We keep getting asked by vegetable packers for a layer palletizer with its own roller conveyor, and I'd like us to build one. Their bags come off the line at about 700 mm above the floor, weigh up to 50 kg, and make layers of up to 200 kg. Some bags need a quarter turn so the layers interlock. It has to build on standard 1,200 x 800 and 1,200 x 1,000 pallets, 144 mm high, up to 2.4 m with the pallet. A forklift then takes the stack out from the front. Whatever raises a full layer should do it at 0.4 m/s, or the bagging line backs up.

Packing sheds are tight and dusty. Keep it within 3.1 m along the conveyor, 4.4 m across it and 4.7 m high, and under 2.5 tonnes, bolted to a concrete floor. They can give us 400 V three-phase on a 25 A fuse and air at 6 bar. Connected motor power is 7.1 kW at most, protection IP54. It will run inside a fence, with a separate control cabinet that we buy in. If fitters have to work under anything that's raised, I want it held by something solid, not just by a drive.

We're talking about 20 a year, at a middle price: sturdy, nothing fancy. We're a steel fabrication shop, so no money for moulds or castings. The laser takes sheet up to 1,250 mm wide and the press brake folds up to 2,500 mm. Anything a packer's own mechanic might have to replace should be a stock part.

# The design

## What the bags and the shed ask

Bags arrive at 700 mm, but a layer may have to land anywhere from a 144 mm pallet to nearly 2.4 m. So something must climb with 200 kg on board. The carriage that does it will weigh about 546 kg, an estimate until one is weighed. The other hard cases are:

- A 200 kg layer sliding on steel. At a friction of 0.4 it drags with 200 × 9.81 × 0.4 = 785 N.
- A 50 kg bag lifted and turned.
- The layer hanging up to 1.14 m ahead of its guides, as the truck needs the front free.

## Where to lift, and how to let go

| Choice | Taken | Rejected, and why |
|---|---|---|
| Height of the row table | Low table, lifting carriage | High table: climbing 1.8 m at 30° takes 3.1 m of conveyor, all the length we have, before turning starts |
| Portal | Two columns, cantilevered carriage | Four columns: the front pair frames the truck's way in |
| Releasing the layer | One plate, drawn back through the portal | Two halves sliding sideways: 2.4 m between columns instead of 1.69 m, and nothing to carry rows through the portal |
| Pusher behind the layer | Blade swung by a cam | Fixed blade: blocks the incoming rows. Air-swung blade: hoses to a moving trolley |
| Moving the row | Comb with fingers standing up between the rollers | Overhead pusher: needs its own lift to return over bags |
| Counterweights | Reeved 2:1 | Hung directly: twice the balance, but full-length guides and weights moving at carriage speed |

The plate earns its place twice. Drawn back, it reaches through the portal to within 17 mm of the table and takes the rows. Then it runs 1,360 mm forward over the stack.

## Hoist: 6.9 kN at the chains

Two steel weights of about 227 kg, reeved 2:1, take 227 kg off the carriage.

- Holding a full layer: (546 + 200 − 227) × 9.81 = 5.1 kN. I allow 0.4 kN for friction, so lifting takes 5.5 kN.
- Starting in 0.5 s: (746 + 454/4) × 0.8 = 0.7 kN more, 6.2 kN in all.
- The 30-tooth sprockets have a pitch radius of 121.5 mm, so steady lifting takes 5.5 × 121.5 = 668 N m.

A 63:1 bevel gearmotor gives 850 N m. It is wired in delta and run up to 87 Hz, which keeps its torque at speed: 0.4 m/s needs 31.4 rpm, or about 1,980 rpm at the motor. Its 40 N m brake holds 40 × 63 = 2,520 N m against 5.1 × 121.5 = 620.

The 40 mm shaft has a core of 35 mm at its keyway: 16 × 850,000 / (π × 35³) = 101 MPa, or 144 at the 10 kN peak. Normalised C45 yields in shear at about 176. Bending, the keyway's notch and fatigue must be added before release. Each 60 kN chain carries 746 × 9.81 / 2 = 3.7 kN.

## Guides for an overhung load

The 80 mm rollers stand 600 mm apart on each side. With plate and pusher run forward I take the carriage's own weight 0.9 m ahead. The moment is 5.36 × 0.9 + 1.96 × 1.14 = 7.1 kN m, or 5.9 kN on each of four rollers rated at 45 kN. The columns are folded, lipped channels of 510 x 170 mm, with room inside for rails and weights. Anchors at base plates, toes and heels fix them to the floor. About the toes' tips the layer tips with 1.96 × 0.25 = 0.5 kN m, and the counterweights alone hold back 4.45 × 1.14 = 5.1. The anchors' pull in an emergency stop isn't worked out yet.

## Stripping the layer cleanly

The worm drives of plate and pusher each give 61 N m at a 48.2 mm radius, about 1,260 N against the 785 N drag. The pusher waits at the back with its blade raised. A roller on each leg follows a cam track, and the blade is fully down after 265 mm of the 790 mm travel. A stainless edge then passes 6 mm over the plate. With the front wall's cylinders pressing too, the blade takes up to 785 + 1,500 = 2,285 N. That is past the drive's peak of 1,900 N, so the pusher must stand on its brake, which holds 10 × 15 / 0.0482 = 3,100 N. That puts 2,285 × 0.0482 = 110 N m on a gearmotor rated at 61, so its maker must confirm that the gears bear this at rest. Each cam roller then presses up with 2,285 × 442 / 190 / 2 = 2.7 kN, so a 6.35 mm steel cover backs the plastic track. The acetal's contact pressure has still to be calculated.

Side plates close 50 mm each, from 1,212 to 1,112 mm apart, just clear of the 1,100 mm blade. The front wall closes 30 mm. Its air cylinders draw it back before the carriage moves.

## Turning bags and gathering rows

The table has 46 rollers of 50 mm. Eight are live shafts with separate sleeves. A cross rests between these, 5 mm below the roller tops, and rises 80 mm. Its 63 mm cylinder pushes 1,870 N at 6 bar, against 490 N for the bag plus the turner's own weight. A pneumatic indexer turns it.

Two chains drive 42 of the rollers in separate zones, so a bag can turn while the row waits. Ten comb fingers push the row off. The comb has 1,170 N, again against 785 N for a whole layer.

## Made from sheet, bar and tube

At 20 a year nothing repays a mould. Jigs for drilling and welding do.

| Pieces | Material | Process and what it asks |
|---|---|---|
| Columns, frames, covers | S235 | Laser, brake; columns in two 1,935 mm lengths |
| Webs, brackets, gussets | S235 | Laser; mostly flat outlines, welded |
| Cross tubes, legs, rails, props | S235 | Sawn square |
| Comb fingers and rails | S355 | Laser; sawn channel |
| Plate | 304 | Two laser-cut sheets on sawn ribs, each under 1,250 mm wide |
| Cam tracks, roller-chain strips | Acetal | Routed; sawn. Free to grow with heat |
| Plate-chain guides, weight guide blocks | HDPE | Sawn; milled |
| Drive stubs, turner spindle | C45 | Turned, keyways milled |
| Guide rods | Hardened shaft steel | Cut, ends turned |
| Split-roller sleeves | PVC | Sawn tube |

Motors, chains, sprockets, bearings, keyed shafting, plain rollers, cylinders and sensors are catalogue parts.

## Cables and hoses

A duct on the left column serves the hoist motor. An energy chain beside it feeds the carriage with power, signals and air. The table has its own connector box and air inlet. Fence and bought-in cabinet aren't in the model.

## Building and servicing it

Stand the left column, enter the finished carriage, and close the right column on it. Lower in the weights, bolt on the head with shaft and drive, then fit the wiring and the table. The hoist shaft drops into open slots in its bulkheads.

For work underneath, a 12.7 x 50 mm bolt in each column slides under the raised carriage. With 3.7 kN on its very tip, 75 mm out, it sees about 52 MPa; S235 yields at 235. The lowest tube then stands about 1.97 m up.

The bolts alone would leave each 227 kg counterweight hanging on its chain, 476 mm over its base plate. So a prop goes under each once the carriage rests on the bolts: a 50 mm square tube with an M16 screw in its top, 453 mm high. The screw is turned up 23 mm until it bears on the weight's underside, beside the pocket on the column's open side. Further out, the left prop would crush the level switches' leads on the column's floor. The weight's 2.2 kN is about 3 MPa in the tube. Otherwise each prop hangs by its screw from a lug on the front of its column. Both must be back there before the carriage is lifted off the bolts, or the weights' chains go slack.

## Against the brief

| Target | Verdict |
|---|---|
| 200 kg layer at 0.4 m/s | Met by calculation: 5.5 kN of the 6.9 kN rating; starting takes 6.2 kN plus the motor's own rotor, within the 10 kN peak |
| 50 kg bag turned | Lift met by calculation; turning not shown: set the bag's inertia against the indexer's 50 N m, then test off-centre bags |
| Bags at 700 mm | Met: roller tops at 697 mm, feet adjust in 30 mm steps |
| Both pallets | Met: opening 1,260 x 1,170 mm, pusher reaches the shorter one |
| 144 mm pallet to 2.4 m stack | Met: plate ribs 23 mm over the pallet at the lowest level; carriage at least 270 mm over a full stack at the highest |
| 3.1 x 4.4 x 4.7 m | Met: 2.76 x 3.95 x 4.21 m |
| Under 2.5 t | Met on an estimate of 2,150 kg; weigh the first |
| 7.1 kW, 25 A | Met: 7.05 kW, 16.6 A rated; all six at peak come close to 25 A |
| IP54 | Motors IP55, boxes IP65; valves and sensors to be tested |
| Solid support for service | Missed in part: two bolts hold the carriage and two props the counterweights, but at one height only, and the bolts can't be shot from outside the fence |
| Laser and brake limits | Met: widest blank about 890 mm of 1,250, longest fold 1,935 mm of 2,500 |
| Stack out at the front | Met: with the carriage up, nothing stands ahead of the pallet |
| Stock spares | Missed in part: plastic tracks, strips, guides, pads and split-roller sleeves, the stripping edge, guide rods and turned shafts are our own. Would you accept these as spares that we make and keep on our shelf? |
| Middle price | Not costed; needs suppliers' prices and our own hours before release |

Weak spots, open until mended or agreed with you:

- The weights balance only 42% of the empty carriage. Reaching 70% at 2:1 would add about 310 kg and nearly use up the mass limit, so the motor works harder instead.
- There is no fall arrest in normal running. Nobody goes under before the bolts are shot. Before release, the bolts must be workable from outside the fence, with a second pair near the highest level, where the carriage waits while a full stack leaves. Nobody may be able to walk in, by the gate or the truck's way, until the carriage rests on one pair or stands at its lowest level. The hoist may not run either while a prop is off its lug: the slack-chain switches watch only the carriage's side, and a chain slack on the weight's side could jump its sprocket and drop the carriage. A switch at each lug must prevent that. The model still lacks all of this. How to work the bolts from out there, and how to hold a carriage stuck in between, has to be worked out.
- Reducers of 850 N m may have larger cases than I allow, so the torque arm's holes must be checked against the unit ordered.
- A new row can't gather until the comb is back, about 2.1 s. What bag rate do the packers run? That decides whether the comb must be faster.

design.py (build123d, millimetres) builds the pieces and their assembly, and ends with product, the parts list, where each made piece names the folder of its shop programs. Part 1 of 5:

FILE: design.py
"""Low-infeed layer palletizer for bags: two-column portal, lifting carriage and roller table."""

import math
import re
from contextlib import contextmanager
from functools import cache
from itertools import accumulate
from types import SimpleNamespace as Sizes

from build123d import *


# X runs with the rollers' feed, Y from the portal to the table; the origin lies on the floor between the columns.
# Sizes along X are those of the right side. Plates that lie in a plane of the machine keep its ordinates.
X, Y, Z = Vector(1, 0, 0), Vector(0, 1, 0), Vector(0, 0, 1)
SIDES = LEFT, RIGHT = -1, 1
HAND = {LEFT: "left", RIGHT: "right"}

# Stock
T2, T3, T5, T6, T10, T12 = 1.9, 3.04, 4.76, 6.35, 9.53, 12.7
BEND_R = {T2: 2, T3: 3.5, T5: 6, T6: 10}
CLEAR = {5: 5.5, 6: 6.6, 8: 9, 10: 11, 12: 13.5, 14: 15.5, 16: 17.5}
WIDE = {6: 8, 8: 10.5, 12: 15}  # for screws across bends and welds
SINK = {6: 13.8, 10: 22.8}  # for ISO 10642 heads
TUBE_40, RIB_TUBE = (40, 40, 4), (40, 40, 2)
SPACER_TUBE, STUB_TUBE, MOTOR_TUBE, ROD_TUBE, HOIST_TUBE = (25, 4), (35, 4.5), (110, 25), (20, 4.5), (50, 4.5)
IDLER_HOLE, ROD_THREAD, POST_THREAD = 16.5, (8, 16), (12, 22)
CHANNEL = Sizes(high=50, deep=25, wall=4.5)

# Bought units
ROLLER_40 = Sizes(d=40, wide=16, collar=3, core=16, rim=20, thread=12, stud=12)
ROLLER_80 = Sizes(d=80, wide=30, collar=9, core=35, rim=45, thread=24, stud=24)
ROLLER_SEAT = CHANNEL.deep + 3  # from a channel's back to the plate that carries its rollers
WEAR_PAD = Sizes(side=20, high=36, pins=20, sunk=10)  # guides a slide sideways on the channel's back; its shim leaves 0.5 of play
ROLLER_DROP = 0.4  # a roller lies on the channel's lower flange
BUFFER, RAIL_STOP = (40, 20), Sizes(near=22, far=35, high=36)
OVERRUN, SWITCH_PAST = 10, 15  # past each end of its stroke a slide trips its limit switch after 5, and meets its buffers after 10
BUFFER_SEAT = OVERRUN + BUFFER[1] + 0.5
UCFL208 = Sizes(bore=40, long=175, wide=100, bolts=144, hole=19, bolt=16, flange=16, hub=36, high=51.2, rim=51.8, grub=8)
UCFL205 = Sizes(bore=25, long=130, wide=68, bolts=99, hole=16, bolt=14, flange=14, hub=27, high=35.8, rim=33.7, grub=6)
UCFL204 = Sizes(bore=20, long=113, wide=60, bolts=90, hole=12, bolt=10, flange=12, hub=24.5, high=33.3, rim=28.2, grub=6)
KFL002 = Sizes(bore=15, long=67, wide=36, bolts=53, hole=7, bolt=6, flange=6.5, hub=13, high=20, rim=22, grub=4)
CHAIN_08B = Sizes(pitch=12.7, roller=8.5, tooth=7.2, high=11.8, wide=17)  # ISO 606; widths are over the pins
CHAIN_10B = Sizes(pitch=15.875, roller=10.2, tooth=9.1, high=14.7, wide=19.6)
CHAIN_16B = Sizes(pitch=25.4, roller=15.9, tooth=16.2, high=21, wide=36, inner_link=25.4)
LINK = Sizes(inside=13.5, plate=1.6, pin=5.08, seat=10.3, holes=31.8, hole=5.3, span=48)  # 10B-1 connecting link with K2 lugs on both sides
KEY_8, KEY_12, KEY_12_LONG = (8, 7, 25), (12, 8, 50), (12, 8, 90)  # DIN 6885 A
KEY_PROUD = 3
WORM_50 = Sizes(half=60, base=60, top=84, wide=92, pad=104, circle=85, screws=4, bore=25, key=8, offset=50, neck=120, d=154, start=98, end=292, box=None)
PLUG = Sizes(along=141, out=135, half=17)  # on the worm gearmotor, from its output
HOIST_GEAR = Sizes(half=87, base=75, top=112, wide=108, pad=136, circle=115, screws=8, bore=40, key=12, offset=65, neck=150, d=176, start=110, end=365, box=(110, 50, 100))
LINEAR_BUSH = Sizes(bore=20, d=32, long=80, flange=(54, 8), screws=43)  # LMH20L
SQUARING_AIR = Sizes(bore=40, stroke=50, side=54.5, long=95, reach=102, screws=38, screw=6, rod=12, thread=8)  # ISO 21287
FRONT_AIR = Sizes(bore=40, stroke=30, side=54.5, long=75, reach=82, screws=38, screw=6, rod=12, thread=8)  # ISO 21287
LIFT_AIR = Sizes(bore=63, stroke=80, side=75.5, long=129, reach=137, screws=56.5, screw=8, rod=16, thread=10)  # ISO 21287
BALL_6205 = Sizes(bore=25, race=33.6, d=52, wide=15, seat=51.99, journal=25.01)  # K7 and k6
INDEXER = Sizes(side=120, high=80, screws=96, circle=90)
SENSOR_D, SENSOR_LONG, SENSOR_GAP, SENSOR_WINDOW = 12, 60, 2.5, 14
EYE = (20, 34, 14)
THUMB_SCREW = Sizes(d=6, long=25, head=(24, 5))  # DIN 653
CABLE_PASS = 32  # holes for grommets
AIR_INLET, SQUARING_VALVE = (46, 30, 25), (60, 60, 30)
RING_TERMINAL = Sizes(d=12, hole=6.4, thick=1, barrel=5.6, neck=13, long=22)
SPRING_PIN_D = 5  # nominal diameter: that of the drilled hole
SPRING_PIN_L = 24  # length
SPRING_PIN_WALL = 1  # wall thickness
SPRING_PIN_CHAMFER = 1  # length of the tapered ends
SPRING_PIN_SLOT = 0.6  # slot width, fitted


def pitch_r(chain, teeth):
    return chain.pitch / 2 / math.sin(math.pi / teeth)


# Columns and feet
COL_IN, COL_OUT, COL_Y, COL_LIP, COL_TOP = 845, 1015, 255, 40, 3880
COL_MID, COL_WEB = (COL_IN + COL_OUT) / 2, COL_OUT - T5
COL_HALF = (COL_TOP - T10) / 2  # two lengths, butt welded and ground, as the brake takes 2500
BASE_PLATE, ANCHOR_HOLE, ANCHOR_Y, ANCHOR_PAD = (190, 720), 18, 325, 70  # M16 floor anchors
TOE_X, TOE_Y, TOE_HIGH, RISER_Y, RISER_HIGH = 999, -1045, 85, -305, 345
HEEL_Y, HEEL_HIGH = 548, 130
TRAY, TRAY_Z = (115, 520, 50), 538
DUCT, DUCT_X, DUCT_Z, DUCT_SCREW = (72, 46, 1820), -972, 150, 700
PAD = (50, 30)
PAD_SCREWS = 24
HEAD_BOLT_X, HEAD_BOLT_Z = 895, (3690, 3820)
HOIST_SENSOR_Y, HOIST_SENSOR_Z = -229, (186, 742, 2866)  # lowest, table and highest level
FINAL_LIMIT_Z = (HOIST_SENSOR_Z[0] - 25, HOIST_SENSOR_Z[-1] + 25)  # half way from the last level to the buffers
COL_SENSOR_Z = sorted(HOIST_SENSOR_Z + FINAL_LIMIT_Z)
COL_PASS_X, COL_PASS_Z = 955, 45  # for their leads
# For service a bolt in each column is shot under the raised carriage's lower tube, and the carriage is set down on both
LOCK = Sizes(y=-227.5, z=2050, high=50, long=163, stroke=65, play=0.6, guides=(863, 920), guide_high=90)
LOCK_END, LOCK_HANDLE_X = COL_WEB - 0.5, LOCK.guides[1] + T12 / 2 + LOCK.stroke + 3.5
# Then a prop stands under each counterweight, its screw turned up to bear. Otherwise it hangs by that screw from a lug on the column's front
PROP = Sizes(long=430, x=965, y=-285, z=1075)

# Head
HEAD_FLOOR = COL_TOP + T5
CHEEK = Sizes(foot=3642, under=3872, end_x=970, end_z=4135, flat_x=400, top=4205, corner=40)
CHEEK_SLOT, CHEEK_SLOT_WIDE = ((485, 4146), (635, 4132), (778, 4108)), 32
BULKHEAD_TOP, BULKHEAD_SLOT, BULKHEAD_SPAN = 4128, 90, 90
SHAFT_Y, SHAFT_Z, SHAFT_END = -30, 4000, 1025
HOIST_TEETH, WEIGHT_TEETH = 30, 12
HOIST_R, WEIGHT_R = pitch_r(CHAIN_16B, HOIST_TEETH), pitch_r(CHAIN_16B, WEIGHT_TEETH)
LIFT_X, LIFT_Y = 920, SHAFT_Y - HOIST_R  # where the chain meets the carriage
HOIST_GEAR_X, TORQUE_ARM = -1080, 192
TORQUE_BUSH = Sizes(d=50, long=55, core=32, core_long=60, bore=25)  # rubber bonded between steel sleeves
TORQUE_BOSS, TORQUE_SPIGOT = (62, 49.95), (TORQUE_BUSH.bore - 0.05, TORQUE_BUSH.core_long - 1)
TORQUE_POST = round(-HOIST_GEAR_X - (HOIST_GEAR.wide + T10 + TORQUE_BUSH.core_long + BULKHEAD_SPAN) / 2 - LIFT_X)
HOIST_STROKE, HOIST_OVERRUN = 2600, 50
HOIST_TRAVEL = HOIST_STROKE + 2 * HOIST_OVERRUN

# Counterweights. From half height they can sink only half the carriage's travel, so each hangs 2:1 on an idler inside its head
WEIGHT_Y, WEIGHT_Z, WEIGHT_BAR, WEIGHT_LONG = 98, 1895, 130, 855
WEIGHT_TOP = WEIGHT_Z + WEIGHT_LONG / 2 + T12
BLOCK, BLOCK_Y, BLOCK_SCREW_Y, BLOCK_SCREWS = (159, 42, 20), 130.5, 118, 80
WEIGHT_GUIDE = (30, 10, 2500)
HANGER, WEIGHT_POCKET, WEIGHT_IDLER_PLAY = Sizes(thick=40, high=130), (50, 140), 2
WEIGHT_PIN_Z = WEIGHT_TOP - T12 - HANGER.high / 2
WEIGHT_POST, POST_FOOT, POST_FOOT_SCREWS = (36, 160), (115, 40), 88  # the crane's shackle takes the weight by this post

# Carriage guides inside the columns. A block bolted to each end of a lift plate carries a load roller and a side roller. It shifts in its holes to set
# the side play
LIFT_PLATE = Sizes(x=968, thick=25, wide=120, low=175, top=585)
ROLLER_BLOCK = Sizes(high=140, load=95, side=25, screws=84, thread=22, room=3)
RAIL, RAIL_GAP, RAIL_TOP = (35, 20), ROLLER_80.d + 1, COL_TOP - 20
SIDE_ROLLER_X = COL_WEB - ROLLER_40.d / 2 - 0.4
BUFFER_INSET = 30
TOP_STOP_Z = LIFT_PLATE.top + ROLLER_BLOCK.high + HOIST_TRAVEL + BUFFER[1] + 0.5
GUSSET_TOP, GUSSET_PEAK = 530, 650
# A switch on each side sees a roller of the taut lift chain; a slack or broken one folds away from it
CHAIN_SWITCH_Z, CHAIN_SWITCH_REACH = 612, (LIFT_PLATE.wide - CHAIN_16B.roller) / 2 - SENSOR_GAP

# Carriage frame
WEB_IN = 770
WEB_OUT = WEB_IN + T5
NOSE_Y, WEB_END, TAIL_Y = -1885, 540, 861
NOSE_IN = NOSE_Y + T5
LOWER_TUBE, LOWER_Z, LOWER_FRONT = (40, 80, 3), 176, -1860
LOWER_X, LOWER_UNDER, LOWER_TOP = WEB_IN + LOWER_TUBE[0] / 2, LOWER_Z - LOWER_TUBE[1] / 2, LOWER_Z + LOWER_TUBE[1] / 2
HOIST_SENSOR_X = WEB_IN + LOWER_TUBE[0] + SENSOR_GAP  # the level switches see the lower tube
MAIN_TUBE, MAIN_Z = (120, 80, 4), 70
SKIN_X, SKIN_LOW, SKIN_TOP, SKIN_END, SKIN_FLANGE, SKIN_WIDE = 875, 20, 465, -270, 55, (82, -1500)
BEAM_X, BEAM_LOW, BEAM_TOP, BEAM_FLANGE = 745, 52, 427, 45
WALL_X, WALL_LOW, WALL_TOP = 606, 168, 425
ARM_COVER = Sizes(front=-500, bend=560, end=835, flare=700)
BRACKET_Y, BRACKET_SCREW_X, WALL_SCREW_Y = (-475, 480), (645, 720), (-330, 370)
DECK = Sizes(x=631, front=-1660, end=-520, brackets=(-580, -1250, -1620), windows=(-1000, -1450))
POST_AT = [(y, z) for y in (-1520, -400) for z in (245, 345)]
STACK_BAR, STACK_Z, STACK_FRONT, STACK_END, HANGER_Y = (30, 60, 2), 68, -1750, -520, (-1500, -700, 520)
STACK_X = 630  # the bars pass 30 clear of an EN 13698 pallet, 1200 across, at the sides and in front
STACK_EYE_X, STACK_EYE_Y = STACK_X + STACK_BAR[0] + 25, HANGER_Y[0] + (T10 + EYE[2]) / 2  # this beam finds the top of pallet or stack
LOOM_X, LOOM_Z, LOOM_HIGH, WEB_PASS_Y, FRONT_PASS_Y, MOTOR_LEAD_Y = 783, 286, 32, -1206, -1705, -1620
PEG, PEG_Y, PEG_Z = (16, 40), (-700, -1000, -1300), 267  # they carry the cables clear of the pusher's chain
WALL_STAY = Sizes(z=205, wide=30, end=800, legs=(-150, 300, 780))  # behind the arm cover's wall
LAYER_EYE = Sizes(x=624, y=-465, z=WALL_STAY.z + (T5 + EYE[2]) / 2)  # this beam runs 54 over the plate
WALL_PAD_Z = WALL_STAY.z + (T5 + PAD[0]) / 2
FRONT_TUBE_Y = LOWER_FRONT + 25

# Cross shafts and chains of the carriage, behind its covers
DRIVE_Y, PUSHER_SHAFT_Z, PLATE_SHAFT_Z, SHAFT_D = -1800, 358, 258, 25
GEAR_X = 895
DRIVE_TEETH = 19
DRIVE_R = pitch_r(CHAIN_10B, DRIVE_TEETH)
HUB_LONG, HUB_MID = 30, 11
LUG, CLAMP_SCREWS = (50, 20), 34
CLAMP = Sizes(back=18, link=35, tip=52, slot=16, rise=T6 + LINK.seat)  # the slots span a pitch, to set a slide square between its two chains
FLAG = (12, 20, 25)
PUSHER_CHAIN_X, PLATE_CHAIN_X = 803, WEB_IN - ROLLER_SEAT - T12 - LUG[0] / 2
PUSHER_IDLER_Y, PLATE_IDLER_Y = DRIVE_Y + 81.5 * CHAIN_10B.pitch, DRIVE_Y + 96.5 * CHAIN_10B.pitch
IDLER_WIDE, IDLER_SPACER_D = 18, 50
TORQUE_DROP, TORQUE_SCREWS, TORQUE_FLANGE = 68, (30, 54), (66, 44)
GUIDE, GUIDE_Y, GUIDE_PILOT = (20, 15), (-1690, -1040, -390), 3.2
GUIDE_TOP = PLATE_SHAFT_Z + DRIVE_R - CHAIN_10B.high / 2 - 0.1

# The comb leaves the layer's tail 10 inside the plate's end, and the plate's stroke takes it 10 past where the blade stands fully down
PLATE_TOP, PLATE_FRONT, PLATE_SEAM, PLATE_END, PLATE_STROKE = 160, -435, 235, 910, 1360
PLATE_NOSE, PLATE_RAMP, PLATE_SLOPE, PLATE_TONGUE_X = 60, 25, 15, 680  # both ends slope down, and pass between the buffers
PLATE_RIB_Y = (-350, -58, PLATE_SEAM, 528, 820)
TRACK_Z, TRACK_FRONT, TRACK_END = 161, -1750, 850
PLATE_BAR_X, SIDE_BAR_TOP, SIDE_BAR_HIGH, SIDE_BAR_FRONT, SIDE_BAR_END = WEB_IN - ROLLER_SEAT, 185, 70, -385, 840
PLATE_X = PLATE_BAR_X - T12
PLATE_ROLLER_Y, PLATE_PAD_Y, PLATE_LUG_Y = (-355, 35, 425, 815), (-295, 755), PLATE_RIB_Y[0]
LUG_HIGH = round(PLATE_SHAFT_Z - DRIVE_R - CLAMP.rise - PLATE_TOP, 1)

# Pusher
PIVOT_Y, PIVOT_Z, PUSHER_STROKE = -525, 608, 790
PIVOT_PIN = Sizes(hole=30, d=29.9, journal=UCFL204.bore - 0.02, shoulder=90, radius=2, long=175)  # stepped down to the bearings' bore
BRIDGE_X, BRIDGE_Y, BRIDGE_Z, FOLLOWER_Z, ELBOW_TIP = 700, -400, 970, 798, 25
BLADE_X, BLADE_LONG, BLADE_LIP, BLADE_RIBS = 550, 215, 18, 5
BLADE_ROOT = 0.5  # the blade reaches past the beam's face to its round corner
# A strip bolted to the blade comes down to 6 over the plate, and holds the layer back as the plate is drawn from under it
STRIP = Sizes(gap=6, lap=80, bolts=60, set=10, beside_rib=30)
STRIP_TIP = PIVOT_Z - PLATE_TOP - STRIP.gap - (BRIDGE_Y + TUBE_40[0] / 2 - PIVOT_Y)
CAM = Sizes(r=200, wide=100, thick=25, groove=41, top=846, end=-1178, wall=15)
CAM_Z = PIVOT_Z - (BRIDGE_Y - PIVOT_Y)  # the bridge has swung 90 degrees on the level run
CAM_SCREWS = [(y, CAM_Z + k * 35) for y in (-1110, -870, -660) for k in (-1, 1)] + [(BRIDGE_Y + 35, z) for z in (700, 815)]
CAM_RIB, CAM_RIB_Y = (406, 25, 10), BRIDGE_Y + CAM.wide / 2 + 10  # stiffens the web's horn
FOLLOWER_X = WEB_IN - CAM.thick - 2
TROLLEY_RAIL_Z, TROLLEY_RAIL_FRONT, TROLLEY_RAIL_END = 510, -1460, LIFT_Y - LIFT_PLATE.wide / 2
TROLLEY_X = WEB_OUT + ROLLER_SEAT
TROLLEY = Sizes(front=-676, end=-268, low=470, top=660, shoulder=590)
TROLLEY_ROLLER_Y, TROLLEY_PAD_Y, PUSHER_LUG_Y = (-635, -337), (-595, -377), -620
PUSHER_LUG_Z, PUSHER_BUFFER_Z = PUSHER_SHAFT_Z + DRIVE_R + CLAMP.rise, 444

# Squaring plates. The side plates' stroke ends just short of the lowered blade; the front wall draws back too, so that all three pass the stack freely.
# Cylinders and rods push at the height of the bags, between the runs of the plate's chains
SQUARE_Y, SQUARE_LONG, SQUARE_Z, SQUARE_RODS, SQUARE_ROD_LONG, WALL_FLANGE = -1116, 1192, 250, 510, 202, 22
CYLINDER_BLOCK = (WEB_IN - WALL_X - T3 - T10 - SQUARING_AIR.reach, 60, 60)
SQUARE_RIB, SQUARE_SCREW_Y = (240, 50), [k * SQUARE_RODS / 2 for k in (-1, 0, 1)]
FRONT_PLATE = Sizes(y=-1720, x=BLADE_X, knee=440, top=535, lean=19)
FRONT_RIB, FRONT_CYLINDER_X, FRONT_ROD_X, FRONT_Z, FRONT_ROD_LONG = (352, 40, 20), 265, 530, 210, 115
FRONT_RIB_TAPER = (90, 18)  # the ribs run out under the wall's leaning lip
FRONT_ARM, FRONT_ARM_Y = (70, 66), FRONT_PLATE.y - T3 - FRONT_RIB[2] - FRONT_AIR.reach

# Energy chain and boxes
E_CHAIN = Sizes(x=-878, wide=60, high=35, pitch=45, r=120, top=2140, links=45, bend_z=180, end_z=315)
E_CHAIN_Y = WEB_END - E_CHAIN.high / 2 - E_CHAIN.r  # centre of the bend
BOX, BOX_SCREWS = (110, 150, 75), 70
JUNCTION_Y, JUNCTION_Z = 425, 345
PORTAL_BOX_Y, PORTAL_BOX_Z = 395, 72
TABLE_BOX_Y, TABLE_BOX_Z = 1560, 495
PORTAL_INLET, TABLE_INLET, CARRIAGE_VALVE = (288, 95), (1690, 470), (300, 345)
PORTAL_EARTH, TABLE_EARTH, CARRIAGE_EARTH = (525, 95), (1425, 510), (310, 400)

# Table
TABLE_IN, TABLE_SEAM, TABLE_END = -1737, -812.5, 900
TABLE_FRONT, TABLE_REAR, FRAME_LOW, FRAME_TOP, FRAME_FLANGE = 935, 1880, 390, 690, 48
FRONT_IN, REAR_IN = TABLE_FRONT + T6, TABLE_REAR - T6
TABLE_Y, TABLE_CLEAR = (TABLE_FRONT + TABLE_REAR) / 2, REAR_IN - FRONT_IN
ROLL_D, ROLL_Z, ROLL_FRONT, ROLL_REAR = 50, 672, 965, 1835
ROLL_PITCH, CROSS_PITCH, COMB_PITCH = 55, 70, 61
ROLL_STEPS = [ROLL_PITCH] * 5 + [CROSS_PITCH, ROLL_PITCH] * 3 + [ROLL_PITCH] * 10 + [COMB_PITCH, ROLL_PITCH] * 10 + [ROLL_PITCH] * 4
ROLL_X = list(accumulate(ROLL_STEPS, initial=-1710))
SPLIT_X = ROLL_X[4:12]  # the rollers between whose sleeves the cross sinks
PLAIN_X = [x for x in ROLL_X if x not in SPLIT_X]
FINGER_X = [x + step / 2 for x, step in zip(ROLL_X, ROLL_STEPS) if step == COMB_PITCH]
SPLIT_TILT, SLEEVE_BORE = 25, KFL002.bore + 0.2
ROLL_TEETH, ROLL_HUB, ZONE_TEETH = 10, 28, 15
ROLL_CHAIN_Y = REAR_IN - ROLLER_40.collar - ROLLER_40.wide / 2
# Each zone's chain runs on a wear strip under the rollers' sprockets and turns round idlers of its own; the rollers at a zone's ends run free
# Two snub rollers wrap it round its drive sprocket, and are spaced for a whole number of link pairs
INFEED = Sizes(name="infeed", start=TABLE_IN, end=TABLE_SEAM, x=-1267, z=515, snubs=130, covers=(-1710, -1560, -990, -840), strip_screws=(5, 175))
ROW = Sizes(name="row", start=TABLE_SEAM, end=TABLE_END, x=49, z=482, snubs=140, covers=(-785, -335, 115, 565, 875), strip_screws=(8, 200))
ROLL_R, ZONE_R = pitch_r(CHAIN_08B, ROLL_TEETH), pitch_r(CHAIN_08B, ZONE_TEETH)
ZONE_IDLER_Z, SNUB_Z = ROLL_Z - ROLL_R - ZONE_R, 594
WEAR_STRIP, WEAR_STRIP_SHORT, WEAR_STRIP_SLOT = (20, 15), 35, (4.6, 4)  # slots, as the plastic grows with heat
WEAR_STRIP_Z = ROLL_Z - ROLL_R - CHAIN_08B.high / 2 - 0.1 - WEAR_STRIP[1] / 2
MOTOR_PLATE, MOTOR_SCREWS, MOTOR_SPACER, MOTOR_WINDOW, MOTOR_GUIDE = (230, 128), (196, 80), 37, 84, (20, 150)
TAKE_UP = Sizes(travel=24, middle=8)  # 4 up and 20 down, which takes up more than a link pair
INFEED_EDGE, EDGE_COVER, CHAIN_GUARD = (25, 728), (25, FRAME_TOP + T2), (55, 703)  # reach over the frame and top of each
COVER_LOW, COVER_SCREW_Z, COVER_PAD, COVER_OUT = 638, 650, 24, T6 + T2  # the covers stand on pads, clear of the axles' screws
LEG, LEG_X, LEG_LOW, LEG_PIN_Z, LEG_SCREWS, LEG_SCREW_Z = (50, 50, 4), (-1555, -635, 735), 110, 150, 56, 440
LEG_Y = (TABLE_REAR - TABLE_FRONT - LEG[1]) / 2
FOOT_TUBE, FOOT_LONG, FOOT_PLATE, LEG_PIN_HOLE = (40, 40, 3), 240, (130, 100), 10.5
BRACE, BRACE_Z = (40, 60, 2), 255
STOP = Sizes(x=640, low=708, top=1257, base=185, flange=30, rib=1005, eye=760, set=40)  # its slots set the row in line with the carriage's wall
STOP_SCREW_X, STOP_HALF = (710, 775), (TABLE_REAR - TABLE_FRONT) / 2 + COVER_OUT
BAG_EYE = Sizes(x=TABLE_IN + 86, y=TABLE_REAR + 20)
LIFTING_X, LIFTING_Z = {1: (-1625, -605, 740), -1: (-1625, -945, -695, 740)}, 545  # holes for slings, front and rear
SPLICE, SPLICE_Z, SPLICE_SCREWS = (160, 140), 478, (110, 90)
LOADING_LEVEL = round(EDGE_COVER[1] - PLATE_TOP - 6)  # the row steps down 6 on to the plate

# Comb
COMB_X, COMB_HALF, COMB_STROKE = (FINGER_X[0] + FINGER_X[-1]) / 2, 627.5, 790
COMB_OUT = -25  # the stroke ends this far ahead of where the comb waits, with its noses over the plate
COMB_BACK = COMB_OUT + COMB_STROKE
RAIL_BACK, COMB_TUBE = (12, 40), (40, 40, 3)
COMB_END = COMB_HALF - RAIL_BACK[0] - ROLLER_SEAT
COMB_Y, COMB_Z, COMB_ROLLERS = TABLE_Y - (COMB_OUT + COMB_BACK) / 2, 560, 65
COMB_ROLLER_Y = [COMB_Y + k * COMB_ROLLERS / 2 for k in (-1, 1)]
COMB_BUFFERS, COMB_BUFFER_Z, BUFFER_POST = 500, 556, (TABLE_CLEAR - COMB_STROKE - COMB_TUBE[0]) / 2 - BUFFER_SEAT
COMB_SHAFT_Y, COMB_SHAFT_Z, COMB_GEAR_X = FRONT_IN + DRIVE_Y - NOSE_IN, 470, 545
COMB_CHAIN_X, COMB_TEETH = (-334, 447), 15
COMB_R = pitch_r(CHAIN_10B, COMB_TEETH)
COMB_IDLER_Y = COMB_SHAFT_Y + 57.5 * CHAIN_10B.pitch
COMB_RAIL, COMB_RAIL_SCREWS = 930, (-400, 0, 400)
MEMBER_LOW, MEMBER_TOP, MEMBER_PASS_Z = 408, 585, 462
COMB_BEARING_X = [x - 45 for x in COMB_CHAIN_X]  # a bearing beside each sprocket
FINGER = Sizes(nose=925, front=985, back=1045, chin=725, top=755)
IDLER_BOX = Sizes(wide=80, deep=115, low=415, top=530)

CROSS_X, CROSS_Y = (SPLIT_X[0] + SPLIT_X[-1]) / 2, 1349
CROSS = Sizes(span=490, square=CROSS_PITCH + ROLL_PITCH, bar=16, horn=25, hub=90, gap=26, screws=32)
CROSS_UP = 20
CROSS_TOP = ROLL_Z + ROLL_D / 2 - 5 + CROSS_UP
TURNER_HALF, TURNER_TOP, SHELF_Z, LIFT_RODS, LIFT_ROD_LONG = 68, 450, 390, 180, 190
INDEXER_Z = 434
HOUSING_Z, HOUSING = INDEXER_Z + INDEXER.high, Sizes(d=70, bore=46, high=66, flange=110, foot=10)
SPINDLE = Sizes(low=470, waist=32, head=46, neck=20)
VALVE, VALVE_X, VALVE_Y, VALVE_SCREWS = (70, 60, 70), -1567, 1270, 40


# ---------------------------------------------------------------- sketch features and stock


def patch(u0, u1, v0, v1, r=0, mode=Mode.ADD):
    """A rectangle in the open sketch, between its ordinates."""
    with Locations(((u0 + u1) / 2, (v0 + v1) / 2)):
        if r:
            RectangleRounded(abs(u1 - u0), abs(v1 - v0), r, mode=mode)
        else:
            Rectangle(abs(u1 - u0), abs(v1 - v0), mode=mode)


def holes(d, points):
    with Locations(*points):
        Circle(d / 2, mode=Mode.SUBTRACT)


def slots(d, travel, points, angle=0):
    with Locations(*points):
        SlotCenterToCenter(travel, d, rotation=angle, mode=Mode.SUBTRACT)


def grid(du, dv, u=0, v=0):
    """Four points about (u, v); two if a spacing is nought."""
    return sorted({(u + i * du / 2, v + k * dv / 2) for i in (-1, 1) for k in (-1, 1)})


def circle_of(d, count=4, start=45, u=0, v=0):
    turns = [math.radians(start + 360 * k / count) for k in range(count)]
    return [(u + d / 2 * math.cos(a), v + d / 2 * math.sin(a)) for a in turns]


def contour(*corners):
    """A face through corners (u, v) or (u, v, radius)."""
    with BuildSketch(mode=Mode.PRIVATE) as face:
        Polygon(*[c[:2] for c in corners], align=None)
        for u, v, r in (c for c in corners if len(c) == 3):
            fillet(face.vertices().sort_by_distance((u, v, 0))[0], r)
    return face.sketch


def folded(t, *points):
    """The section of a folded sheet: points run along one face, with the metal on their left."""
    line = [Vector(*p) for p in points]
    ways = [(b - a).normalized() for a, b in zip(line, line[1:])]
    near, far = [], []
    for p, a, b in zip(line, [ways[0], *ways], [*ways, ways[-1]]):
        q = p + Z.cross(a + b) * (t / (1 + a.dot(b)))
        turn = a.cross(b).Z
        near.append((p.X, p.Y, BEND_R[t] + t * (turn > 0)) if abs(turn) > 1e-6 else (p.X, p.Y))
        far.append((q.X, q.Y, BEND_R[t] + t * (turn < 0)) if abs(turn) > 1e-6 else (q.X, q.Y))
    return contour(*near, *far[::-1])


def drill(plane, d, points, depth):
    """Holes in the open part, reaching depth to both sides of the plane."""
    with Locations(*[plane.location * Pos(*p) for p in points]):
        Cylinder(d / 2, 2 * depth, mode=Mode.SUBTRACT)


def cut_slots(plane, d, travel, points, depth, angle=0):
    """The same with slots."""
    with BuildSketch(plane, mode=Mode.PRIVATE) as openings:
        with Locations(*points):
            SlotCenterToCenter(travel, d, rotation=angle)
    extrude(openings.sketch, depth, both=True, mode=Mode.SUBTRACT)


def tap_drill(d):
    return {5: 4.2, 6: 5, 8: 6.8, 10: 8.5, 12: 10.2, 14: 12, 16: 14, 24: 21}[d]


def blind_thread(plane, d, points, depth):
    """Tapped holes into the face that the plane lies on; the core hole runs on 0.75 d and ends in the drill's point."""
    r, floor = tap_drill(d) / 2, depth + 0.75 * d
    for p in points:
        with Locations(plane.location * Pos(*p)):
            disc(d, -depth, 0, Mode.SUBTRACT)
            disc(2 * r, -floor, 0, Mode.SUBTRACT)
            with Locations((0, 0, -floor - 0.3 * r)):
                Cone(0, r, 0.6 * r, mode=Mode.SUBTRACT)


def disc(d, z0, z1, mode=Mode.ADD):
    with Locations((0, 0, (z0 + z1) / 2)):
        Cylinder(d / 2, z1 - z0, mode=mode)


def block(x0, x1, y0, y1, z0, z1, mode=Mode.ADD):
    with Locations(((x0 + x1) / 2, (y0 + y1) / 2, (z0 + z1) / 2)):
        Box(abs(x1 - x0), abs(y1 - y0), abs(z1 - z0), mode=mode)


def sawn(plane, length, w, h, wall=0):
    """Flat bar or hollow section, centred on the plane."""
    with BuildPart() as bar:
        with BuildSketch(plane):
            if wall:
                RectangleRounded(w, h, 2 * wall)
                RectangleRounded(w - 2 * wall, h - 2 * wall, wall, mode=Mode.SUBTRACT)
            else:
                Rectangle(w, h)
        extrude(amount=length / 2, both=True)
    return bar.part


def flat(w, h, t):
    """A plain rectangle of sheet, lying on z = 0."""
    with BuildPart() as plate:
        with BuildSketch():
            Rectangle(w, h)
        extrude(amount=t)
    return plate.part


def channel(length):
    """Running channel along Y, its back on x = 0, open toward +X."""
    with BuildPart() as rail:
        with BuildSketch(Plane.XZ):
            patch(0, CHANNEL.deep, -CHANNEL.high / 2, CHANNEL.high / 2)
            patch(CHANNEL.wall, CHANNEL.deep, CHANNEL.wall - CHANNEL.high / 2, CHANNEL.high / 2 - CHANNEL.wall, mode=Mode.SUBTRACT)
        extrude(amount=length / 2, both=True)
    return rail.part


def ring(d, bore, length, edge=0):
    """Round stock standing on z = 0."""
    with BuildPart() as piece:
        disc(d, 0, length)
        if edge:
            chamfer(piece.edges().filter_by(GeomType.CIRCLE), edge)
        if bore:
            disc(bore, 0, length, Mode.SUBTRACT)
    return piece.part


def pipe(d, wall, length):
    return ring(d, d - 2 * wall, length)


def tapped_rod(d, length, thread, depth, edge=0.5):
    with BuildPart() as rod:
        add(ring(d, 0, length, edge))
        blind_thread(Plane.XY.offset(length), thread, [(0, 0)], depth)
    return rod.part


def cut_keyways(d, keyways):
    """DIN 6885 keyways (z, key) in the +X side of the open part, a shaft along Z."""
    for z, (wide, high, long) in keyways:
        with Locations(Plane((d / 2 + KEY_PROUD - high, 0, z), x_dir=Z, z_dir=X)):
            add(key(wide, high, long), mode=Mode.SUBTRACT)


def keyed_shaft(shaft):
    """Keyed shafting along Z, its DIN 6885 keyway toward +X from end to end."""
    length, (wide, high, _) = shaft.ends[1] - shaft.ends[0], shaft.key
    with BuildPart() as bar:
        add(ring(shaft.d, 0, length, 1))
        block(shaft.d / 2 + KEY_PROUD - high, shaft.d, -wide / 2, wide / 2, 0, length, Mode.SUBTRACT)
    return bar.part


def bolt_points(unit, u=0, v=0, tilt=0):
    return circle_of(unit.bolts, 2, tilt, u, v)


# ---------------------------------------------------------------- standard parts

PITCH = {4: 0.7, 5: 0.8, 6: 1, 8: 1.25, 10: 1.5, 12: 1.75, 14: 2, 16: 2, 24: 3}
WASHER = {6: (12, 6.4, 1.6), 8: (16, 8.4, 1.6), 12: (24, 13, 2.5), 16: (30, 17, 3)}
BOLT_LENGTHS = (*range(20, 70, 5), *range(70, 130, 10))
LARGE_WASHER = {5: (15, 5.3, 1.2), 12: (37, 13, 3)}
HEXAGON = {6: (10, 4, 5.2), 8: (13, 5.3, 6.8), 10: (16, 6.4, 8.4), 12: (18, 7.5, 10.8), 14: (21, 8.8, 12.8), 16: (24, 10, 14.8)}  # flats, head, nut


def hexagon(flats, z0, z1):
    with BuildPart(mode=Mode.PRIVATE) as prism:
        with BuildSketch(Plane.XY.offset(z0)):
            RegularPolygon(flats / 2, 6, major_radius=False)
        extrude(amount=z1 - z0)
    return prism.part


def make_hex_bolt(d, length):
    with BuildPart() as bolt:
        add(hexagon(HEXAGON[d][0], 0, HEXAGON[d][1]))
        disc(d, -length, 0)
    return bolt.part


def make_cap_screw(d, length):
    head, key = {5: (8.5, 4), 6: (10, 5), 8: (13, 6)}[d]
    with BuildPart() as screw:
        disc(head, 0, d)
        disc(d, -length, 0)
        add(hexagon(key, 0.45 * d, d), mode=Mode.SUBTRACT)
    return screw.part


def make_button_screw(d, length):
    head, high, key = {6: (10.5, 3.3, 4), 8: (14, 4.4, 5)}[d]
    with BuildPart() as screw:
        with BuildSketch(Plane.XZ):
            Polygon((0, -length), (d / 2, -length), (d / 2, 0), (head / 2, 0), (0.45 * head, 0.4 * high), (0.6 * key, high), (0, high), align=None)
        revolve(axis=Axis.Z)
        add(hexagon(key, 0.35 * high, high), mode=Mode.SUBTRACT)
    return screw.part


def make_countersunk_screw(d, length):
    with BuildPart() as screw:
        with BuildSketch(Plane.XZ):
            Polygon((0, -length), (d / 2, -length), (d / 2, -0.62 * d), (1.12 * d, 0), (0, 0), align=None)
        revolve(axis=Axis.Z)
        add(hexagon({6: 4, 10: 6}[d], -0.4 * d, 0), mode=Mode.SUBTRACT)
    return screw.part


def make_set_screw(d, length):
    with BuildPart() as screw:
        disc(d, -length, 0)
        chamfer(screw.edges().sort_by(Axis.Z)[0], 0.6)
        add(hexagon(d / 2, -0.39 * d, 0), mode=Mode.SUBTRACT)
    return screw.part


def make_tapping_screw(length):
    with BuildPart() as screw:
        with BuildSketch(Plane.XZ):
            Polygon((0, -length), (0.4, -length), (2.1, 3.4 - length), (2.1, 0), (4, 0), (4, 2), (2.6, 3.5), (0, 3.5), align=None)
        revolve(axis=Axis.Z)
        block(-2.2, 2.2, -0.5, 0.5, 1.6, 3.5, Mode.SUBTRACT)
        block(-0.5, 0.5, -2.2, 2.2, 1.6, 3.5, Mode.SUBTRACT)
    return screw.part


def make_nut(d, high=None):
    with BuildPart() as nut:
        add(hexagon(HEXAGON[d][0], 0, high or HEXAGON[d][2]))
        disc(d, 0, d, Mode.SUBTRACT)
    return nut.part


def make_lock_nut(d):
    flats, _, high = HEXAGON[d]
    with BuildPart() as nut:
        add(hexagon(flats, 0, high))
        with Locations((0, 0, high + 0.15 * d)):
            Cone(0.47 * flats, 0.4 * flats, 0.3 * d)
        disc(d, 0, 2 * d, Mode.SUBTRACT)
    return nut.part


def make_washer(d):
    return ring(*WASHER[d])


def make_thin_nut(d):
    return make_nut(d, d / 2)


def make_sensor_nut():
    return make_thin_nut(SENSOR_D)


def make_large_washer():
    return ring(*LARGE_WASHER[12])


def make_cam_washer():
    return ring(*LARGE_WASHER[5])


def make_thumb_screw():
    with BuildPart() as screw:
        add(ring(THUMB_SCREW.head[0], 0, THUMB_SCREW.head[1], 0.5))
        disc(THUMB_SCREW.d, -THUMB_SCREW.long, 0)
    return screw.part


def make_spring_pin_pin():
    with BuildPart() as pin:
        with Locations((0, 0, -SPRING_PIN_L / 2)):
            Cylinder(SPRING_PIN_D / 2, SPRING_PIN_L)
            chamfer(pin.edges().filter_by(GeomType.CIRCLE), SPRING_PIN_CHAMFER, 0.5 * SPRING_PIN_WALL)
            Cylinder(SPRING_PIN_D / 2 - SPRING_PIN_WALL, SPRING_PIN_L, mode=Mode.SUBTRACT)
        with Locations((0, -SPRING_PIN_D / 2, -SPRING_PIN_L / 2)):
            Box(SPRING_PIN_SLOT, SPRING_PIN_D, SPRING_PIN_L, mode=Mode.SUBTRACT)
    return pin.part


def key(wide, high, long):
    with BuildPart() as piece:
        with BuildSketch():
            SlotOverall(long, wide)
        extrude(amount=high)
    return piece.part


def make_drive_key():
    return key(*KEY_8)


def make_hoist_sprocket_key():
    return key(*KEY_12)


def make_hoist_gear_key():
    return key(*KEY_12_LONG)


def make_circlip():
    with BuildPart() as clip:
        add(ring(31, 23.9, 1.2))
        block(0, 20, -1.5, 1.5, 0, 1.2, Mode.SUBTRACT)
    return clip.part


def make_rubber_buffer():
    with BuildPart() as buffer:
        disc(BUFFER[0], 0, BUFFER[1])
        disc(8, -9, 0)
    return buffer.part


def make_torque_bush():
    b = TORQUE_BUSH
    with BuildPart() as bush:
        Cylinder(b.d / 2, b.long)
        Cylinder(b.core / 2, b.core_long)
        Cylinder(b.bore / 2, b.core_long, mode=Mode.SUBTRACT)
    return bush.part


def grommet(hole, wall):
    with BuildPart() as bush:
        disc(hole, 0, wall)
        for z in (-1.5, wall):
            disc(hole + 3, z, z + 1.5)
        disc(hole - 5, -1.5, wall + 1.5, Mode.SUBTRACT)
    return bush.part


def make_plate_grommet():
    return grommet(CABLE_PASS, T5)


def make_cover_grommet():
    return grommet(CABLE_PASS, T2)


def make_chain_anchor():
    with BuildPart() as anchor:
        disc(16, -80, 0)
        block(-CHAIN_16B.inner_link / 2, CHAIN_16B.inner_link / 2, -10, 10, 0, 36)  # fills an ISO 606 16B-1 connecting link
        drill(Plane.YZ, 8.4, [(0, 25)], CHAIN_16B.inner_link)
    return anchor.part


# ---------------------------------------------------------------- bearings and rollers


def roller_stud(size):
    top = size.collar + size.wide
    with BuildPart() as stud:
        disc(size.thread, -size.stud, 0)
        disc(size.rim, 0, size.collar)
        disc(size.core, size.collar, top)
        disc(size.rim, top, top + 2)
        add(hexagon(size.thread / 2, top - 4, top + 2), mode=Mode.SUBTRACT)
    return stud.part


def roller_tyre(size):
    with BuildPart() as tyre:
        disc(size.d, size.collar + 0.1, size.collar + size.wide - 0.1)
        disc(size.core + 0.1, 0, 60, Mode.SUBTRACT)
    return tyre.part


def make_track_roller_stud():
    return roller_stud(ROLLER_40)


def make_track_roller():
    return roller_tyre(ROLLER_40)


def make_load_roller_stud():
    return roller_stud(ROLLER_80)


def make_load_roller():
    return roller_tyre(ROLLER_80)


def grub_z(unit):
    return unit.high - unit.grub / 2 - 1.5


def bearing_housing(unit):
    ear = (unit.long - unit.bolts) / 2
    with BuildPart() as housing:
        with BuildSketch():
            lean = math.acos((unit.wide / 2 - ear) / (unit.bolts / 2))
            flank = [(unit.bolts / 2 + ear * math.cos(lean), ear * math.sin(lean)), (unit.wide / 2 * math.cos(lean), unit.wide / 2 * math.sin(lean))]
            upper = flank + [(-u, v) for u, v in flank[::-1]]
            Polygon(*upper, *[(-u, -v) for u, v in upper], align=None)
            Circle(unit.wide / 2)
            with Locations(*bolt_points(unit)):
                Circle(ear)
            holes(unit.hole, bolt_points(unit))
        extrude(amount=unit.flange)
        with Locations((0, 0, (unit.flange + unit.hub) / 2)):
            Cone(unit.wide / 2 - 0.5, 0.45 * unit.wide, unit.hub - unit.flange)
        disc(unit.rim + 0.1, 0, unit.hub, Mode.SUBTRACT)
        disc(1.25 * unit.rim + 0.1, 0.35 * unit.hub - 0.05, 0.8 * unit.hub + 0.05, Mode.SUBTRACT)  # ball track
    return housing.part


def bearing_ring(unit):
    with BuildPart() as inner:
        disc(unit.rim, 2, unit.high)
        disc(1.25 * unit.rim, 0.35 * unit.hub, 0.8 * unit.hub)  # ball row
        disc(unit.bore, 0, unit.high, Mode.SUBTRACT)
        drill(Plane.YZ.offset(-unit.rim / 2), unit.grub, [(0, grub_z(unit))], unit.rim / 3)
    return inner.part


def make_head_bearing():
    return bearing_housing(UCFL208)


def make_head_bearing_ring():
    return bearing_ring(UCFL208)


def make_shaft_bearing():
    return bearing_housing(UCFL205)


def make_shaft_bearing_ring():
    return bearing_ring(UCFL205)


def make_pivot_bearing():
    return bearing_housing(UCFL204)


def make_pivot_bearing_ring():
    return bearing_ring(UCFL204)


def make_roller_bearing():
    return bearing_housing(KFL002)


def make_roller_bearing_ring():
    return bearing_ring(KFL002)


def make_spindle_bearing_outer():
    return ring(BALL_6205.d, BALL_6205.race + 0.1, BALL_6205.wide, 0.3)


def make_spindle_bearing_inner():
    return ring(BALL_6205.race, BALL_6205.bore, BALL_6205.wide)


def make_linear_bush():
    with BuildPart() as bush:
        with BuildSketch():
            SlotOverall(LINEAR_BUSH.flange[0], LINEAR_BUSH.d + 1)
            holes(CLEAR[5], grid(LINEAR_BUSH.screws, 0))
        extrude(amount=LINEAR_BUSH.flange[1])
        disc(LINEAR_BUSH.d, 0, LINEAR_BUSH.long)
        disc(LINEAR_BUSH.bore + 0.06, 0, LINEAR_BUSH.long, Mode.SUBTRACT)
    return bush.part


def make_conveyor_roller_axle():
    with BuildPart() as axle:
        disc(12, -TABLE_CLEAR / 2, TABLE_CLEAR / 2)
        for y in (ROLL_FRONT + 12, ROLL_REAR - 12):
            disc(32, y - TABLE_Y - 5, y - TABLE_Y + 5)  # bearings
        for end in (-1, 1):
            drill(Plane.XY.offset(end * TABLE_CLEAR / 2), 8, [(0, 0)], 18)
    return axle.part


def roller_tube(driven):
    with BuildPart() as roller:
        disc(ROLL_D, ROLL_FRONT - TABLE_Y, ROLL_REAR - TABLE_Y)
        if driven:
            disc(ROLL_HUB, ROLL_REAR - TABLE_Y, ROLL_CHAIN_Y - TABLE_Y)
            with Locations((0, 0, ROLL_CHAIN_Y - TABLE_Y)):
                add(toothed_disc(CHAIN_08B, ROLL_TEETH))
        disc(12.1, -TABLE_CLEAR / 2, TABLE_CLEAR / 2, Mode.SUBTRACT)
        for y in (ROLL_FRONT + 12, ROLL_REAR - 12):
            disc(32.1, y - TABLE_Y - 5.1, y - TABLE_Y + 5.1, Mode.SUBTRACT)
    return roller.part


def make_conveyor_roller():
    return roller_tube(driven=True)


def make_idle_roller():
    return roller_tube(driven=False)


# ---------------------------------------------------------------- sprockets and chains (ISO 606)


def toothed_disc(chain, teeth):
    r = pitch_r(chain, teeth)
    with BuildPart(mode=Mode.PRIVATE) as wheel:
        with BuildSketch():
            Circle(r + 0.2 * chain.pitch)
            holes(1.1 * chain.roller, circle_of(2 * r + 0.1 * chain.roller, teeth, 0))
        extrude(amount=chain.tooth / 2, both=True)
    return wheel.part


def sprocket(chain, teeth, bore, hub, key_wide, grub, grub_at, span=None):
    """Finish-bored sprocket: teeth about z = 0, keyway toward +X, set screw from -X."""
    z0, z1 = span or (-chain.tooth / 2, HUB_LONG - chain.tooth / 2)
    with BuildPart() as wheel:
        add(toothed_disc(chain, teeth))
        disc(hub, z0, z1)
        disc(bore, z0, z1, Mode.SUBTRACT)
        if key_wide:
            block(0, bore / 2 + KEY_PROUD + 0.3, -key_wide / 2, key_wide / 2, z0, z1, Mode.SUBTRACT)
        drill(Plane.YZ.offset(-hub / 4 - 1), grub, [(0, grub_at)], hub / 4)
    return wheel.part


GRUB_AT = 17


def make_hoist_sprocket():
    return sprocket(CHAIN_16B, HOIST_TEETH, UCFL208.bore, 80, KEY_12[0], 8, GRUB_AT, (-26, 26))


def make_carriage_sprocket():
    return sprocket(CHAIN_10B, DRIVE_TEETH, SHAFT_D, 56, KEY_8[0], 6, GRUB_AT)


def make_comb_sprocket():
    return sprocket(CHAIN_10B, COMB_TEETH, SHAFT_D, 56, KEY_8[0], 6, GRUB_AT)


def make_zone_sprocket():
    return sprocket(CHAIN_08B, ZONE_TEETH, SHAFT_D, 45, KEY_8[0], 6, GRUB_AT)


def make_roller_sprocket():
    return sprocket(CHAIN_08B, ROLL_TEETH, KFL002.bore, ROLL_HUB, 0, 6, GRUB_AT)


def idler(chain, teeth):
    with BuildPart() as wheel:
        add(toothed_disc(chain, teeth))
        disc(46, -7, 7)
        disc(26.1, -9, 9, Mode.SUBTRACT)
        disc(34.1, -3.05, 3.05, Mode.SUBTRACT)  # ball track
    return wheel.part


def idler_ring(wide):
    with BuildPart() as inner:
        disc(26, -wide / 2, wide / 2)
        disc(34, -3, 3)  # ball row
        disc(16.2, -wide / 2, wide / 2, Mode.SUBTRACT)
    return inner.part

def make_weight_idler():
    return idler(CHAIN_16B, WEIGHT_TEETH)


def make_weight_idler_ring():
    return idler_ring(WEIGHT_POCKET[0] - WEIGHT_IDLER_PLAY)


def make_carriage_idler():
    return idler(CHAIN_10B, DRIVE_TEETH)


def make_carriage_idler_ring():
    return idler_ring(IDLER_WIDE)


def make_comb_idler():
    return idler(CHAIN_10B, COMB_TEETH)


def make_comb_idler_ring():
    return idler_ring(IDLER_WIDE)


def make_zone_idler():
    return idler(CHAIN_08B, ZONE_TEETH)


def make_zone_idler_ring():
    return idler_ring(2 * (REAR_IN - ROLL_CHAIN_Y))


def chain_line(wheels, out):
    """The face inside a chain's line, moved outward by out. Wheels (u, v, pitch radius) go round anticlockwise; a negative radius bears on the chain's back."""
    circles = [(Vector(u, v), r + out) for u, v, r in wheels]
    pairs = list(zip(circles, circles[1:] + circles[:1]))
    normals = [math.atan2((b - a).Y, (b - a).X) - math.acos((ra - rb) / (b - a).length) for (a, ra), (b, rb) in pairs]

    def rim(centre, r, angle):
        return centre + Vector(math.cos(angle), math.sin(angle)) * r

    with BuildSketch(mode=Mode.PRIVATE) as inside:
        with BuildLine():
            for k, (wheel, following) in enumerate(pairs):
                arrives, leaves = normals[k - 1], normals[k]
                wrap = (leaves - arrives) % math.tau - math.tau * (wheel[1] < 0)
                ThreePointArc(rim(*wheel, arrives), rim(*wheel, arrives + wrap / 2), rim(*wheel, leaves))
                Line(rim(*wheel, leaves), rim(*following, leaves))
        make_face()
    return inside.sketch


def chain_loop(chain, wheels):
    # A closed roller chain as the band that its links sweep
    with BuildPart() as loop:
        extrude(chain_line(wheels, chain.high / 2), chain.wide / 2, both=True)
        extrude(chain_line(wheels, -chain.high / 2), chain.wide / 2, both=True, mode=Mode.SUBTRACT)
        extrude(chain_line(wheels, 0.2 * chain.pitch + 0.15), chain.tooth / 2 + 0.1, both=True, mode=Mode.SUBTRACT)
    return loop.part


def pitches(chain, wheels):
    """The even number of pitches that closes a chain round its wheels."""
    return 2 * math.ceil(chain_line(wheels, 0).wire().length / chain.pitch / 2 - 0.1)


def slide_wheels(r, centres):
    return [(0, 0, r), (centres, 0, r)]


PUSHER_WHEELS = slide_wheels(DRIVE_R, PUSHER_IDLER_Y - DRIVE_Y)
PLATE_WHEELS = slide_wheels(DRIVE_R, PLATE_IDLER_Y - DRIVE_Y)
COMB_WHEELS = slide_wheels(COMB_R, COMB_IDLER_Y - COMB_SHAFT_Y)


def slide_chain(wheels, run):
    # On the upper or lower run, where the attachment link travels, the band leaves out the room of that link's plates and pins
    chain, (end, _, r) = CHAIN_10B, wheels[1]
    with BuildPart() as loop:
        add(chain_loop(chain, wheels))
        with Locations((0, run * r)):
            block(0, end, -LINK.pin / 2 - 0.1, LINK.pin / 2 + 0.1, -chain.wide, chain.wide, Mode.SUBTRACT)
            for k in (-1, 1):
                block(0, end, -chain.high, chain.high, k * (LINK.inside / 2 - 0.1), k * chain.wide, Mode.SUBTRACT)
    return loop.part


def make_pusher_chain():
    return slide_chain(PUSHER_WHEELS, 1)


def make_plate_chain():
    return slide_chain(PLATE_WHEELS, -1)


def make_comb_chain():
    return slide_chain(COMB_WHEELS, 1)


LINK_SCREWS = grid(LINK.holes, CHAIN_10B.pitch)


def make_attachment_link():
    """Closes a chain that lies along Y; its lugs stand on z = 0."""
    chain, long = CHAIN_10B, CHAIN_10B.pitch + CHAIN_10B.high
    with BuildPart() as link:
        with BuildSketch(Plane.YZ.offset(LINK.inside / 2)):
            add(contour((-long / 2, 0), (long / 2, 0), (long / 2, LINK.seat + chain.high / 2, 7), (-long / 2, LINK.seat + chain.high / 2, 7)))
        extrude(amount=LINK.plate)
        block(LINK.inside / 2, LINK.span / 2, -long / 2, long / 2, 0, LINK.plate)
        mirror(about=Plane.YZ)
        with BuildSketch(Plane.YZ):
            with Locations(*grid(chain.pitch, 0, 0, LINK.seat)):
                Circle(LINK.pin / 2)
        extrude(amount=chain.wide / 2, both=True)
        drill(Plane.XY, LINK.hole, LINK_SCREWS, LINK.plate)
    return link.part


def within(zone, xs):
    return [x for x in xs if zone.start < x < zone.end]


def zone_idler_x(zone):
    xs = within(zone, ROLL_X)
    return xs[0] + ROLL_PITCH / 2, xs[-1] - ROLL_PITCH / 2


def zone_wheels(zone):
    snub = (SNUB_Z - zone.z, -(ROLLER_40.d + CHAIN_08B.high) / 2 - 0.1)
    ends = [(x - zone.x, ZONE_IDLER_Z - zone.z, ZONE_R) for x in zone_idler_x(zone)[::-1]]
    return [*ends, (-zone.snubs / 2, *snub), (0, 0, ZONE_R), (zone.snubs / 2, *snub)]


def zone_chain(zone):
    """Runs under the rollers' sprockets from idler to idler, and back over the snub rollers round the drive sprocket."""
    chain, driven = CHAIN_08B, [(x - zone.x, ROLL_Z - zone.z) for x in within(zone, ROLL_X)[1:-1]]
    with BuildPart() as loop:
        add(chain_loop(chain, zone_wheels(zone)))
        drill(Plane.XY, 2 * (ROLL_R + 0.2 * chain.pitch + 0.15), driven, chain.tooth / 2 + 0.1)
    return loop.part


def make_infeed_chain():
    return zone_chain(INFEED)


def make_row_chain():
    return zone_chain(ROW)


# ---------------------------------------------------------------- drives and electrics


def gear_case(g):
    """Right-angle gearmotor: hollow output along Z, motor along +X."""
    axis = Plane((0, g.offset, 0), x_dir=Y, z_dir=X)
    cowl = g.end - 0.35 * g.d
    with BuildPart() as case:
        with BuildSketch():
            patch(-g.half, g.half, -g.base, g.top, 6)
        extrude(amount=g.wide / 2 - 2, both=True)
        for face in (-1, 1):
            with BuildSketch(Plane.XY.offset(face * (g.wide / 2 - 2))):
                patch(9 - g.half, g.half - 9, 6 - g.base, g.top - 12, 8)
            extrude(amount=-face * 5, mode=Mode.SUBTRACT)
        disc(g.pad, -g.wide / 2, g.wide / 2)
        with BuildSketch(Plane((0, g.offset, 0))):
            add(contour((g.half - 5, 0), (g.end, 0), (g.end, g.d / 2, 14), (cowl, g.d / 2), (cowl, g.d / 2 - 3), (g.start + 24, g.d / 2 - 3),
                        (g.start + 24, g.d / 2), (g.start + 8, g.d / 2),
                        (g.start, g.neck / 2), (g.half + 12, g.neck / 2), (g.half + 12, g.wide / 2 - 14), (g.half - 5, g.wide / 2 - 14)))
        revolve(axis=Axis(axis.origin, X))
        if g.box:  # terminal box
            block(g.start + 20, g.start + 20 + g.box[0], g.offset - g.d / 2 - g.box[1], g.offset - g.d / 3, -g.box[2] / 2, g.box[2] / 2)
        else:  # plug for motor, brake and encoder
            block(PLUG.along - PLUG.half, PLUG.along + PLUG.half, g.offset, PLUG.out, -PLUG.half, PLUG.half)
        disc(1.5 * g.bore + 0.1, -g.wide / 2, g.wide / 2, Mode.SUBTRACT)
        disc(2.6 * g.bore + 0.1, -10.05, 10.05, Mode.SUBTRACT)
        for face in (-1, 1):
            drill(Plane.XY.offset(face * g.wide / 2), 8, circle_of(g.circle, g.screws), 16)
    return case.part


def gear_output(g):
    with BuildPart() as sleeve:
        disc(1.5 * g.bore, -g.wide / 2, g.wide / 2)
        disc(2.6 * g.bore, -10, 10)  # gear wheel
        disc(g.bore, -g.wide / 2, g.wide / 2, Mode.SUBTRACT)
        block(0, g.bore / 2 + KEY_PROUD + 0.3, -g.key / 2, g.key / 2, -g.wide / 2, g.wide / 2, Mode.SUBTRACT)
    return sleeve.part


def make_hoist_gearmotor():
    return gear_case(HOIST_GEAR)


def make_hoist_gearmotor_output():
    return gear_output(HOIST_GEAR)


@cache
def make_worm_gearmotor():
    return gear_case(WORM_50)


@cache
def make_worm_gearmotor_output():
    return gear_output(WORM_50)


PISTON, CYLINDER_CAP = 15, 12


def cylinder_body(c):
    with BuildPart() as body:
        with BuildSketch():
            RectangleRounded(c.side, c.side, 5)
            for u, v in grid(c.side, c.side / 3):
                patch(u - 4, u + 4, v - 2.5, v + 2.5, mode=Mode.SUBTRACT)  # grooves for the reed switches
        extrude(amount=c.long)
        disc(c.bore, CYLINDER_CAP - 0.1, CYLINDER_CAP + PISTON + c.stroke + 0.1, Mode.SUBTRACT)
        disc(c.rod + 0.1, CYLINDER_CAP, c.long, Mode.SUBTRACT)
        for z in (0, c.long):
            drill(Plane.XY.offset(z), c.screw, grid(c.screws, c.screws), 16)
    return body.part


def cylinder_rod(c):
    with BuildPart() as rod:
        disc(c.bore - 0.1, CYLINDER_CAP, CYLINDER_CAP + PISTON)
        disc(c.rod, CYLINDER_CAP, c.reach)
        disc(c.thread, c.reach - 16, c.reach, Mode.SUBTRACT)
    return rod.part


LIFT_BASE = SHELF_Z - T10 - LIFT_AIR.long
ROD_SPACER = INDEXER_Z - T10 - CROSS_UP - LIFT_BASE - LIFT_AIR.reach


def make_squaring_cylinder():
    return cylinder_body(SQUARING_AIR)


def make_squaring_cylinder_rod():
    return cylinder_rod(SQUARING_AIR)


def make_front_cylinder():
    return cylinder_body(FRONT_AIR)


def make_front_cylinder_rod():
    return cylinder_rod(FRONT_AIR)


def make_lift_cylinder():
    return cylinder_body(LIFT_AIR)


def make_lift_cylinder_rod():
    return cylinder_rod(LIFT_AIR)


def make_rotary_actuator():
    with BuildPart() as body:
        with BuildSketch():
            RectangleRounded(INDEXER.side, INDEXER.side, 8)
        extrude(amount=INDEXER.high)
        disc(44, 10, INDEXER.high, Mode.SUBTRACT)
        disc(64, 19.9, 34.1, Mode.SUBTRACT)
        drill(Plane.XY, 8, grid(INDEXER.screws, INDEXER.screws), 16)
        drill(Plane.XY.offset(INDEXER.high), 8, circle_of(INDEXER.circle), 16)
    return body.part


def make_rotary_actuator_output():
    floor = SPINDLE.low - INDEXER_Z - 1
    with BuildPart() as pinion:
        disc(43.9, 10.1, INDEXER.high - 5)
        disc(63.9, 20, 34)
        disc(SHAFT_D, floor, INDEXER.high, Mode.SUBTRACT)
        block(0, SHAFT_D / 2 + KEY_PROUD + 0.3, -KEY_8[0] / 2, KEY_8[0] / 2, floor, INDEXER.high, Mode.SUBTRACT)
    return pinion.part


def make_valve_block():
    with BuildPart() as valves:
        block(-VALVE[0] / 2, VALVE[0] / 2, -VALVE[1] / 2, VALVE[1] / 2, 0, 28)
        with Locations((0, 0, VALVE[2] / 2)):
            with GridLocations(0, VALVE[1] / 3, 1, 3):
                Box(VALVE[0] - 4, VALVE[1] / 3 - 2, VALVE[2])
        drill(Plane.XY, 6, grid(VALVE_SCREWS, 0), 12)
    return valves.part


def air_block(size):
    with BuildPart() as unit:
        with BuildSketch():
            RectangleRounded(*size[:2], 3)
        extrude(amount=size[2])
        drill(Plane.XY, 6, grid(PAD_SCREWS, 0), 12)
    return unit.part


def make_air_inlet():
    return air_block(AIR_INLET)


def make_squaring_valve():
    return air_block(SQUARING_VALVE)


def make_earth_terminal():
    t = RING_TERMINAL
    with BuildPart() as terminal:
        with BuildSketch():
            Circle(t.d / 2)
            patch(0, t.neck + 1, -0.4 * t.barrel, 0.4 * t.barrel)
            holes(t.hole, [(0, 0)])
        extrude(amount=t.thick)
        with BuildSketch(Plane.YZ.offset(t.neck)):
            with Locations((0, t.barrel / 2 + 0.2)):
                Circle(t.barrel / 2)
                Circle(t.barrel / 2 - t.thick, mode=Mode.SUBTRACT)
        extrude(amount=t.long - t.neck)
    return terminal.part


def terminal_box():
    with BuildPart() as box:
        with BuildSketch():
            RectangleRounded(BOX[0] - 3, BOX[1] - 3, 6)
        extrude(amount=BOX[2] - 14)
        with BuildSketch(Plane.XY.offset(BOX[2] - 14)):
            RectangleRounded(BOX[0], BOX[1], 7)  # lid
        extrude(amount=14)
        drill(Plane.XY, 6, grid(0, BOX_SCREWS), 12)
    return box.part


def make_junction_box():
    return terminal_box()


def make_connector_box():
    return terminal_box()


def make_proximity_switch():
    return ring(SENSOR_D, 0, SENSOR_LONG)


def make_row_sensor():
    return ring(SENSOR_D, 0, SENSOR_LONG)


def make_safety_switch():
    return ring(SENSOR_D, 0, SENSOR_LONG)
